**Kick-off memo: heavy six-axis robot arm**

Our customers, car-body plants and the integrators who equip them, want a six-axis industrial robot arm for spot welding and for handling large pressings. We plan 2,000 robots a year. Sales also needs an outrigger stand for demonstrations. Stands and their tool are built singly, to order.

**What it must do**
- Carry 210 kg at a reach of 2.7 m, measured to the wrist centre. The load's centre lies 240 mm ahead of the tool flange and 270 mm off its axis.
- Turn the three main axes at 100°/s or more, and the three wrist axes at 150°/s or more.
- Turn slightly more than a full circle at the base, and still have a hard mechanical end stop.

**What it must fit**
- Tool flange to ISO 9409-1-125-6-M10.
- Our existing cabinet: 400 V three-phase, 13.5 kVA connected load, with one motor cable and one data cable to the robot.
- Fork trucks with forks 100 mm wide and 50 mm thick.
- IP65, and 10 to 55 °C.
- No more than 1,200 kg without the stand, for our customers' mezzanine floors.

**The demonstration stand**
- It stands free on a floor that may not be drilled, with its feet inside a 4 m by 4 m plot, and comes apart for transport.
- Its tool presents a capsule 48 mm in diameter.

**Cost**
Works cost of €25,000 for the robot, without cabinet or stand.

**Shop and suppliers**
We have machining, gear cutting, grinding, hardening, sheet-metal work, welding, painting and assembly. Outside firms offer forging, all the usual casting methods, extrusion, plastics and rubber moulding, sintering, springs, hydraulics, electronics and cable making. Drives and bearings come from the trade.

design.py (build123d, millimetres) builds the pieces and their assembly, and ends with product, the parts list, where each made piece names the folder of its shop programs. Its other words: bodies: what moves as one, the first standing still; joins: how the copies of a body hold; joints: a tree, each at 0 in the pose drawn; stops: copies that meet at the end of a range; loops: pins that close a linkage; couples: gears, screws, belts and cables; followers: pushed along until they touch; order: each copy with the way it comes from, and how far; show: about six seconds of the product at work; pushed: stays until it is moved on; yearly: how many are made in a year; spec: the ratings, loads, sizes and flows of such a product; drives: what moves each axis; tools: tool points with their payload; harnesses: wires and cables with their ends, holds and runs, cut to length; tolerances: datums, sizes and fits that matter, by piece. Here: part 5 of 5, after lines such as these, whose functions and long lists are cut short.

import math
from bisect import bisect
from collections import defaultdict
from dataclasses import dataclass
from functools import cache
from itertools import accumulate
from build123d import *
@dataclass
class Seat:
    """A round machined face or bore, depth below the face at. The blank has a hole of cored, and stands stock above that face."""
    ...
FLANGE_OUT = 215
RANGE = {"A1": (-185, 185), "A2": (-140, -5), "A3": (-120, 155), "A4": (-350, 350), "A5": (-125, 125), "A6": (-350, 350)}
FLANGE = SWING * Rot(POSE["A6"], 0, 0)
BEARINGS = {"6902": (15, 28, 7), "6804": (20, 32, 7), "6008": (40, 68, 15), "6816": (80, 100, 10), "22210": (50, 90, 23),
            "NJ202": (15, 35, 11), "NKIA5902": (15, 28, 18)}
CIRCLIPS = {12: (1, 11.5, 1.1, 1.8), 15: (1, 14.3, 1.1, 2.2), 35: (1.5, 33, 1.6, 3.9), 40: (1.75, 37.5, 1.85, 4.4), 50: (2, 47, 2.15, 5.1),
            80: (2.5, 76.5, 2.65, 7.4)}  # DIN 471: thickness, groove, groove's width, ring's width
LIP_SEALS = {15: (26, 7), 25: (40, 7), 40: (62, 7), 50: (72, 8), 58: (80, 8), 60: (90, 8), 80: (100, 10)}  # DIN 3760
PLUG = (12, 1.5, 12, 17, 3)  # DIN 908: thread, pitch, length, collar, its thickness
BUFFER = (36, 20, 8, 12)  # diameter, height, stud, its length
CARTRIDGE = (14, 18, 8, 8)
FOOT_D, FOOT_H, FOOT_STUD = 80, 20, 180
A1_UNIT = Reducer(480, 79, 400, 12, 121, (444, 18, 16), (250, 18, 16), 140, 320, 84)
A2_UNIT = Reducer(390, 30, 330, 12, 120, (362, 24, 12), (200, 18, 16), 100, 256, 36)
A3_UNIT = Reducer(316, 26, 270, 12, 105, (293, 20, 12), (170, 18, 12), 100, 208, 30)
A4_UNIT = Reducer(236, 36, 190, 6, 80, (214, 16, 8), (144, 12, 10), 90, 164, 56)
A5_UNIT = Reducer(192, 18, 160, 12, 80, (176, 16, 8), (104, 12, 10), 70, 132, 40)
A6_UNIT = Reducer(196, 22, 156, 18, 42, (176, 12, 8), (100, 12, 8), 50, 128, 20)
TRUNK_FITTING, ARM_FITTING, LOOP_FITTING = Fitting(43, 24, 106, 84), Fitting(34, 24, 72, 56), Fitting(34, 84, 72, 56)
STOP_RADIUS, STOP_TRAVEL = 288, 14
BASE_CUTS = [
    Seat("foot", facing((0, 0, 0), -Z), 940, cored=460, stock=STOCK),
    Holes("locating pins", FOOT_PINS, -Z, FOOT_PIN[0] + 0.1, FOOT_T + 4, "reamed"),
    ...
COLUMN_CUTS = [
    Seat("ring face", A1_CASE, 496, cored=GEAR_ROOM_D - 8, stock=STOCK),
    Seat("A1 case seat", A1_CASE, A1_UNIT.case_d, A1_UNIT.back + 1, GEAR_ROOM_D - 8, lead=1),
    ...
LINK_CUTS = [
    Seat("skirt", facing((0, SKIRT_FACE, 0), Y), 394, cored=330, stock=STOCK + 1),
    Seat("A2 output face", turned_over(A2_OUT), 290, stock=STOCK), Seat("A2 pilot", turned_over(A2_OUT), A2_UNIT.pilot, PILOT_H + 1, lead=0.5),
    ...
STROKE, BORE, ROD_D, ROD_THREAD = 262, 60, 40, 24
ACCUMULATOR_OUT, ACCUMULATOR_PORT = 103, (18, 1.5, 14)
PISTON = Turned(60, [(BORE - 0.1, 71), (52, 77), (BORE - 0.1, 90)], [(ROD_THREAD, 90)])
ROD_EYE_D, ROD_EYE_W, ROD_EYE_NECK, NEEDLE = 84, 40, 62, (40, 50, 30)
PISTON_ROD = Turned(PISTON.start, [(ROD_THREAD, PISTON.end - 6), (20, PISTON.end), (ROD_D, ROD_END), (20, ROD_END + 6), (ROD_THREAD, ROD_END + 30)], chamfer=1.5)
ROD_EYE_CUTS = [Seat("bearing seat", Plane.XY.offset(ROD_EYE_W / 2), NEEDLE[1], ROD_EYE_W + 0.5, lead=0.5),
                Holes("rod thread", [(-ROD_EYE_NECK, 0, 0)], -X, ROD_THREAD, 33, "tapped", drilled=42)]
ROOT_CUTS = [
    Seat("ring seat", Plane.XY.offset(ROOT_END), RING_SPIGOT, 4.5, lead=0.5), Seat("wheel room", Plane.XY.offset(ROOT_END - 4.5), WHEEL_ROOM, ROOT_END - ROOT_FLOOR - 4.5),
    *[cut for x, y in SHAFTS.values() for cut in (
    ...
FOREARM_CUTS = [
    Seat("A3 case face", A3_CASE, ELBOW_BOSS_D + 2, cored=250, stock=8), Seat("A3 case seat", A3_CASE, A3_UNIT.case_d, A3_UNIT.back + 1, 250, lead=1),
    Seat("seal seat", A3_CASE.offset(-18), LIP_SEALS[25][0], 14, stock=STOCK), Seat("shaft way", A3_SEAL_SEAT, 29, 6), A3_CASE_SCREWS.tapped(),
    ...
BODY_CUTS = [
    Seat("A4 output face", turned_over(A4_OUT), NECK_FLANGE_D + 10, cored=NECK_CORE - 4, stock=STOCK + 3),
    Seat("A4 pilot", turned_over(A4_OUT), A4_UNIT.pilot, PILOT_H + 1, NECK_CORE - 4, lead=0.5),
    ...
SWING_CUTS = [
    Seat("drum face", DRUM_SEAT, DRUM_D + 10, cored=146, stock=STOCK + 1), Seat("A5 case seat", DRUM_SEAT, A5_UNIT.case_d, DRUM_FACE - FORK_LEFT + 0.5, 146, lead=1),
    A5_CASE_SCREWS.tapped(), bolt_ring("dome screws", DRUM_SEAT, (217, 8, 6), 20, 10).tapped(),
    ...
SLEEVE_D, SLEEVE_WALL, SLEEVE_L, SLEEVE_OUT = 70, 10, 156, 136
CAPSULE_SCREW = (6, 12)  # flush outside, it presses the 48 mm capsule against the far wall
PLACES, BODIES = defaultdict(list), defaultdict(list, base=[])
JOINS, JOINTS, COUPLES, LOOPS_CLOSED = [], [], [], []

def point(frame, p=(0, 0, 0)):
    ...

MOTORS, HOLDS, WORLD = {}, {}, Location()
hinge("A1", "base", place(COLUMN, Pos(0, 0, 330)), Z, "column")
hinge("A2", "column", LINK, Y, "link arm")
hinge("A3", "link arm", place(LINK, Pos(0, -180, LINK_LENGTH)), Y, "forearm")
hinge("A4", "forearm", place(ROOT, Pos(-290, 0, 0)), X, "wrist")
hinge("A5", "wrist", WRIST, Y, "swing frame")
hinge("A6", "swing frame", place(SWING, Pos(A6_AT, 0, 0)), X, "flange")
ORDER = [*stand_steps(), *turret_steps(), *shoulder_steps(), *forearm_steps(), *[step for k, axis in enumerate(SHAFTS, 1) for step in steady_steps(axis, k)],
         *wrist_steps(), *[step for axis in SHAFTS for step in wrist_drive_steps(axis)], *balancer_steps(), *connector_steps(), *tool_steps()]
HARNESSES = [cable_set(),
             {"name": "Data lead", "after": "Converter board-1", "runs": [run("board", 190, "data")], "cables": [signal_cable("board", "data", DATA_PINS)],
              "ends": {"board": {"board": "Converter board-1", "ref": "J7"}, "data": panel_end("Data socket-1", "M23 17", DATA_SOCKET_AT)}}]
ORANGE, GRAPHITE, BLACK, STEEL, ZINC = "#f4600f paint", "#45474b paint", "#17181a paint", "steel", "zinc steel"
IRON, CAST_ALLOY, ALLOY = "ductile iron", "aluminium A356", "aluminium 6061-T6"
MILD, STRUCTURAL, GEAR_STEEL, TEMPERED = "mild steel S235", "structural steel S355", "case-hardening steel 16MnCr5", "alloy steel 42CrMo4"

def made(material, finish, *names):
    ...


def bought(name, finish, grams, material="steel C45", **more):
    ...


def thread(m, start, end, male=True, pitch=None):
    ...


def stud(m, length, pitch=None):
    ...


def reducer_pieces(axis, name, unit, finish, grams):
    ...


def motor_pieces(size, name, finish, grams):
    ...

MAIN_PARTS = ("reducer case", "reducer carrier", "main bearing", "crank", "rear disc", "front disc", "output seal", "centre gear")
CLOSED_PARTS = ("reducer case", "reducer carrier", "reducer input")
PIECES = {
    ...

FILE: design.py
    **made(TEMPERED, "chrome", "Piston rod"), **made(IRON, "blackened steel", "Piston", "Gland"),
    **made(ALLOY, "#62666f paint", "Tool plate"), **made(ALLOY, "#e8352a paint", "Capsule sleeve"),

    # Reducers, motors and mitre gears are their makers' versions for this robot; a motor's rpm is its top speed
    **reducer_pieces("A1", "hollow cycloidal reducer RV-500C class, 42.4 to 1, 4900 N m", A1_UNIT, ORANGE, dict(zip(MAIN_PARTS, (44000, 36000, 2400, 1900, 8400, 8400, 120, 6200)))),
    **reducer_pieces("A2", "cycloidal reducer RV-700N class, 267 to 1, 7000 N m", A2_UNIT, ORANGE, dict(zip(MAIN_PARTS, (23000, 28000, 1900, 2000, 5200, 5200, 100)))),
    **reducer_pieces("A3", "cycloidal reducer RV-500N class, 253 to 1, 4900 N m", A3_UNIT, ORANGE, dict(zip(MAIN_PARTS, (13500, 15000, 1300, 1200, 3500, 3500, 70)))),
    **reducer_pieces("A4", "hollow cycloidal reducer RV-120C class, 40 to 1, 1300 N m", A4_UNIT, ORANGE, dict(zip(CLOSED_PARTS, (7500, 9000, 900)))),
    **reducer_pieces("A5", "cycloidal reducer RV-125N class, 44 to 1, 1300 N m", A5_UNIT, STEEL, dict(zip(CLOSED_PARTS, (5500, 6800, 1100)))),
    **reducer_pieces("A6", "cycloidal reducer RV-80N class, 58 to 1, 780 N m", A6_UNIT, ORANGE, dict(zip(CLOSED_PARTS, (4000, 4800, 200)))),
    **motor_pieces("Large", "AC servo motor 400 V, 6 kW, 24 N m, 60 N m peak, 5400 rpm, with resolver and 24 V holding brake 45 N m", BLACK, (5200, 10500, 5400, 2500, 300)),
    **motor_pieces("Small", "AC servo motor 400 V, 2.7 kW, 8 N m, 20 N m peak, 7000 rpm, with resolver and 24 V holding brake 12 N m", "#3c3d40 paint", (2200, 4300, 1900, 950, 150)),
    "Large mitre gear": bought("mitre gear module 2, 32 teeth, case-hardened and ground, splined bore", STEEL, 130, GEAR_STEEL),
    "Small mitre gear": bought("mitre gear module 2, 22 teeth, case-hardened and ground, splined bore", STEEL, 85, GEAR_STEEL),
    **{f"Bearing 6902 {which} ring": {"bought": "BEARING 6902"} for which in ("inner", "outer")},
    **{f"Bearing {size} {which} ring": bought(f"{kind} bearing {size}, {' x '.join(map(str, BEARINGS[size]))}", STEEL, grams * share, "bearing steel 100Cr6")
       for size, kind, grams in (("6804", "sealed ball", 18), ("6008", "sealed ball", 190), ("6816", "sealed ball", 150), ("22210", "spherical roller", 600),
                                 ("NJ202", "cylindrical roller", 49), ("NKIA5902", "needle and angular-contact ball", 50)) for which, share in (("inner", 0.3), ("outer", 0.7))},
    "Idler needle bearing": bought("needle bearing HK 1212, 12 x 18 x 12", STEEL, 9, "bearing steel 100Cr6"),
    "Rod needle bearing": bought("needle bearing NK 40/30, 40 x 50 x 30", STEEL, 125, "bearing steel 100Cr6"),
    **{f"Circlip {d}": bought(f"shaft circlip DIN 471 {d} x {t}, groove {groove} x {slot}", "blackened steel", round(d * t * width / 45, 1), "spring steel", flexible=True)
       for d, (t, groove, slot, width) in CIRCLIPS.items()},
    "Bore circlip": bought("bore circlip DIN 472 90 x 3, groove 93.5 x 3.15", "blackened steel", 38, "spring steel", flexible=True),
    **{f"Lip seal {d}": bought(f"rotary shaft seal {d} x {outside} x {width}, type A, FKM", "black rubber", round(0.7 * d), "rubber FKM") for d, (outside, width) in LIP_SEALS.items()},
    "Thrust washer": bought("hardened thrust washer AS 1226, 12 x 26 x 1", STEEL, 3, "spring steel"),
    "Eye seal": bought("needle bearing seal G 40 x 50 x 4, NBR", "black rubber", 5, "rubber NBR"),
    **{f"{name} gasket": bought(f"self-adhesive closed-cell EPDM foam strip 4 x 3, {length} long", "black rubber", length / 500, "foam") for name, length in (("Box", 920), ("Lid", 480))},
    "Sealing cap": bought("sealing end cap 72 x 7, NBR", "black rubber", 30, "rubber NBR"),
    "Arm seal": bought("slim rotary shaft seal 80 x 94 x 4, FKM, moulded to order", "black rubber", 10, "rubber FKM"),
    "Piston seal": bought("piston seal 60 x 52 x 6, NBR", "black rubber", 6, "rubber NBR"),
    "Rod seal": bought("rod seal 40 x 48 x 6, NBR", "black rubber", 4, "rubber NBR"),
    "Gland seal": bought("square-section sealing ring 55 x 60 x 4, NBR", "black rubber", 2, "rubber NBR"),
    "Accumulator": bought("hydraulic diaphragm accumulator 0.95 l, 330 bar, nitrogen", BLACK, 4200, threads=stud(ACCUMULATOR_PORT[0], ACCUMULATOR_PORT[2], ACCUMULATOR_PORT[1])),
    **{name: bought(sold_as, finish, grams, threads=stud(PLUG[0], PLUG[2], PLUG[1])) for name, sold_as, finish, grams in (
        ("Oil plug", "magnetic screw plug DIN908 M12x1.5 with sealing ring", "blackened steel", 14), ("Burst disc plug", "burst disc plug M12x1.5, 330 bar", ZINC, 25),
        ("Fill valve", "filling coupling M12x1.5, 400 bar", ZINC, 30), ("Pressure gauge", "pressure gauge 63, 400 bar, back entry M12x1.5", "stainless steel", 210))},
    "Buffer": bought("rubber stop buffer 36 x 20, stud M8", "black rubber", 45, "rubber NR", threads=stud(*BUFFER[2:])),
    "Gauge cartridge": bought("zeroing gauge cartridge M8 with cap", "blackened steel", 20, threads=stud(*CARTRIDGE[2:])),
    **{f"{name} fitting": bought(f"split flanged conduit clamp {sizes.bore} x {sizes.length}", finish, grams, "PA6")
       for name, sizes, finish, grams in (("Trunk", TRUNK_FITTING, "black plastic", 75), ("Arm", ARM_FITTING, "black plastic", 40),
                                          ("Loop", LOOP_FITTING, "grey plastic", 110))},
    "Conduit holder": bought("angled split conduit clamp 34", "black plastic", 35, "PA6"),
    "Motor socket": bought("heavy-duty bulkhead socket size 24 B with gasket, six modules of 3 x 40 A and 4 x 10 A, 690 V", "aluminium", 420, "aluminium A380"),

    "Data socket": bought("flange socket M23 with gasket, 17 contacts", ZINC, 45, "zinc"),
    "Board spacer": bought("spacer sleeve 3.2 x 6 x 14", "aluminium", 0.8, ALLOY), "Set screw, thread lock": {"bought": "ISO4026 M6x10"},
    "Levelling foot": bought("steel levelling foot M20 x 180, base 80, 3000 kg", ZINC, 850, threads=[thread(20, (0, 0, FOOT_H), (0, 0, FOOT_H + FOOT_STUD))]),
    "Locating pin": {"bought": "ISO2338 20x50"}, "Tool pin": {"bought": "ISO2338 10x20"},
    "Capsule screw": bought("set screw M6x12 with nylon tip", ZINC, 2, threads=stud(CAPSULE_SCREW[0], SLEEVE_WALL)),
    "Earth bolt": {"bought": "ISO4017 M6x25"}, **{f"Nut M{m}": {"bought": f"ISO4032 M{m}"} for m in (6, 16, 20)},
    **{name: {"bought": name.replace(kind, "ISO4762"), "finish": finish}
       for kind, finish in (("Cap screw", "blackened steel"), ("Painted screw", ORANGE), ("Plated screw", ZINC)) for name in PLACES if name.startswith(kind)},
    **{name: {"bought": name.replace("Hexagon bolt", "ISO4017")} for name in PLACES if name.startswith("Hexagon bolt")}}
PIECES["Piston rod"]["threads"] = [thread(ROD_THREAD, (0, 0, PISTON_ROD.start), (0, 0, PISTON_ROD.outside[0][1])), thread(ROD_THREAD, (0, 0, PISTON_ROD.outside[3][1]), (0, 0, PISTON_ROD.end))]
PIECES["Piston"]["threads"] = [thread(ROD_THREAD, (0, 0, PISTON.start), (0, 0, PISTON.end), male=False)]
PIECES["Rod eye"]["threads"] = [thread(ROD_THREAD, (-ROD_EYE_NECK, 0, 0), (ROD_EYE_CUTS[1].depth - ROD_EYE_NECK, 0, 0), male=False)]


def fits(cuts):
    """The bands of the seats that locate a reducer, motor, bearing, seal or pin."""
    def gauged_at(cut):
        return cut.depth - 10 if cut.depth > 3 * cut.d else min(cut.depth / 2, 10)

    return {"general": "ISO 2768-mK", "features": [{"at": point(cut.at.location, (0, 0, -gauged_at(cut))), "d": cut.d, "size": "H7" if cut.d <= 100 else "H8", "ra": 1.6}
                                                   for cut in cuts if isinstance(cut, Seat) and cut.lead]}


RATINGS = {"A1": (4900, 12000, 123), "A2": (5400, 13500, 115), "A3": (4900, 12000, 112), "A4": (1300, 3200, 179), "A5": (1300, 3200, 172), "A6": (780, 1900, 219)}  # N m rated and peak at 85% efficiency or less, deg/s
ROBOT_KG, STAND_KG = 1068, 380  # the stand and the tool are an estimate

product = {
    "name": "Six-axis industrial robot arm, 210 kg, on an outrigger stand",
    "yearly": 2000,  # robots; the stand and the tool are made singly
    "pieces": PIECES,
    "bodies": dict(BODIES),
    "joins": JOINS,
    "joints": JOINTS,
    "couples": COUPLES,
    "loops": LOOPS_CLOSED,
    "stops": [{"joint": "trailing stop", "at": side * STOP_TRAVEL, "between": ["Trailing stop-1", "Base-1"]} for side in (-1, 1)],
    "followers": [{"joint": "trailing stop", "between": ["Trailing stop-1", "Stop cam-1"], "pushed": True}],
    # The A6 motor turns with A4 as well as with A5
    "drives": [{"joint": axis, "by": [MOTORS[axis][0][1], MOTORS[axis][0][-1]], "rated": rated, "peak": peak, "speed": speed, "brake": True,
                **{"A5": {"with": "A4"}, "A6": {"with": "A5"}}.get(axis, {})} for axis, (rated, peak, speed) in RATINGS.items()],
    # The rated load lies 240 ahead of the flange and 270 off its axis (1.1 kN m on A4 and A5, 0.56 on A6)
    "tools": [{"on": "Tool flange-1", "at": point(FLANGE, (FLANGE_OUT, 0, 0)), "payload_kg": 210}],
    "harnesses": HARNESSES,
    "order": ORDER,
    "tolerances": {"Base": fits(BASE_CUTS), "Column": fits(COLUMN_CUTS), "Link arm": fits(LINK_CUTS), "Forearm": fits(FOREARM_CUTS),
                   "Wrist root": fits(ROOT_CUTS), "Wrist body": fits(BODY_CUTS), "Swing frame": fits(SWING_CUTS)},
    "show": [{"move": {"A1": 0, "A2": 22, "A3": -38, "A4": 0, "A5": -30, "A6": 0}, "seconds": 1.2},
             {"move": {"A1": 60, "A2": -22, "A3": -50, "A4": -132, "A5": -10, "A6": 90}, "seconds": 1.6},
             {"move": {"A1": 110, "A2": 46, "A3": -82, "A4": -132, "A5": 20, "A6": 180}, "seconds": 1.6},
             {"move": {axis: 0 for axis in RANGE}, "seconds": 2}],
    # 13.5 kVA is the cabinet's connected load. Full speed needs a bolted foundation: the free stand is for slow moves
    "spec": {"grams": 1000 * (ROBOT_KG + STAND_KG), "volts": 400, "watts": 13500, "ip": 65, "celsius": [10, 55]},
}
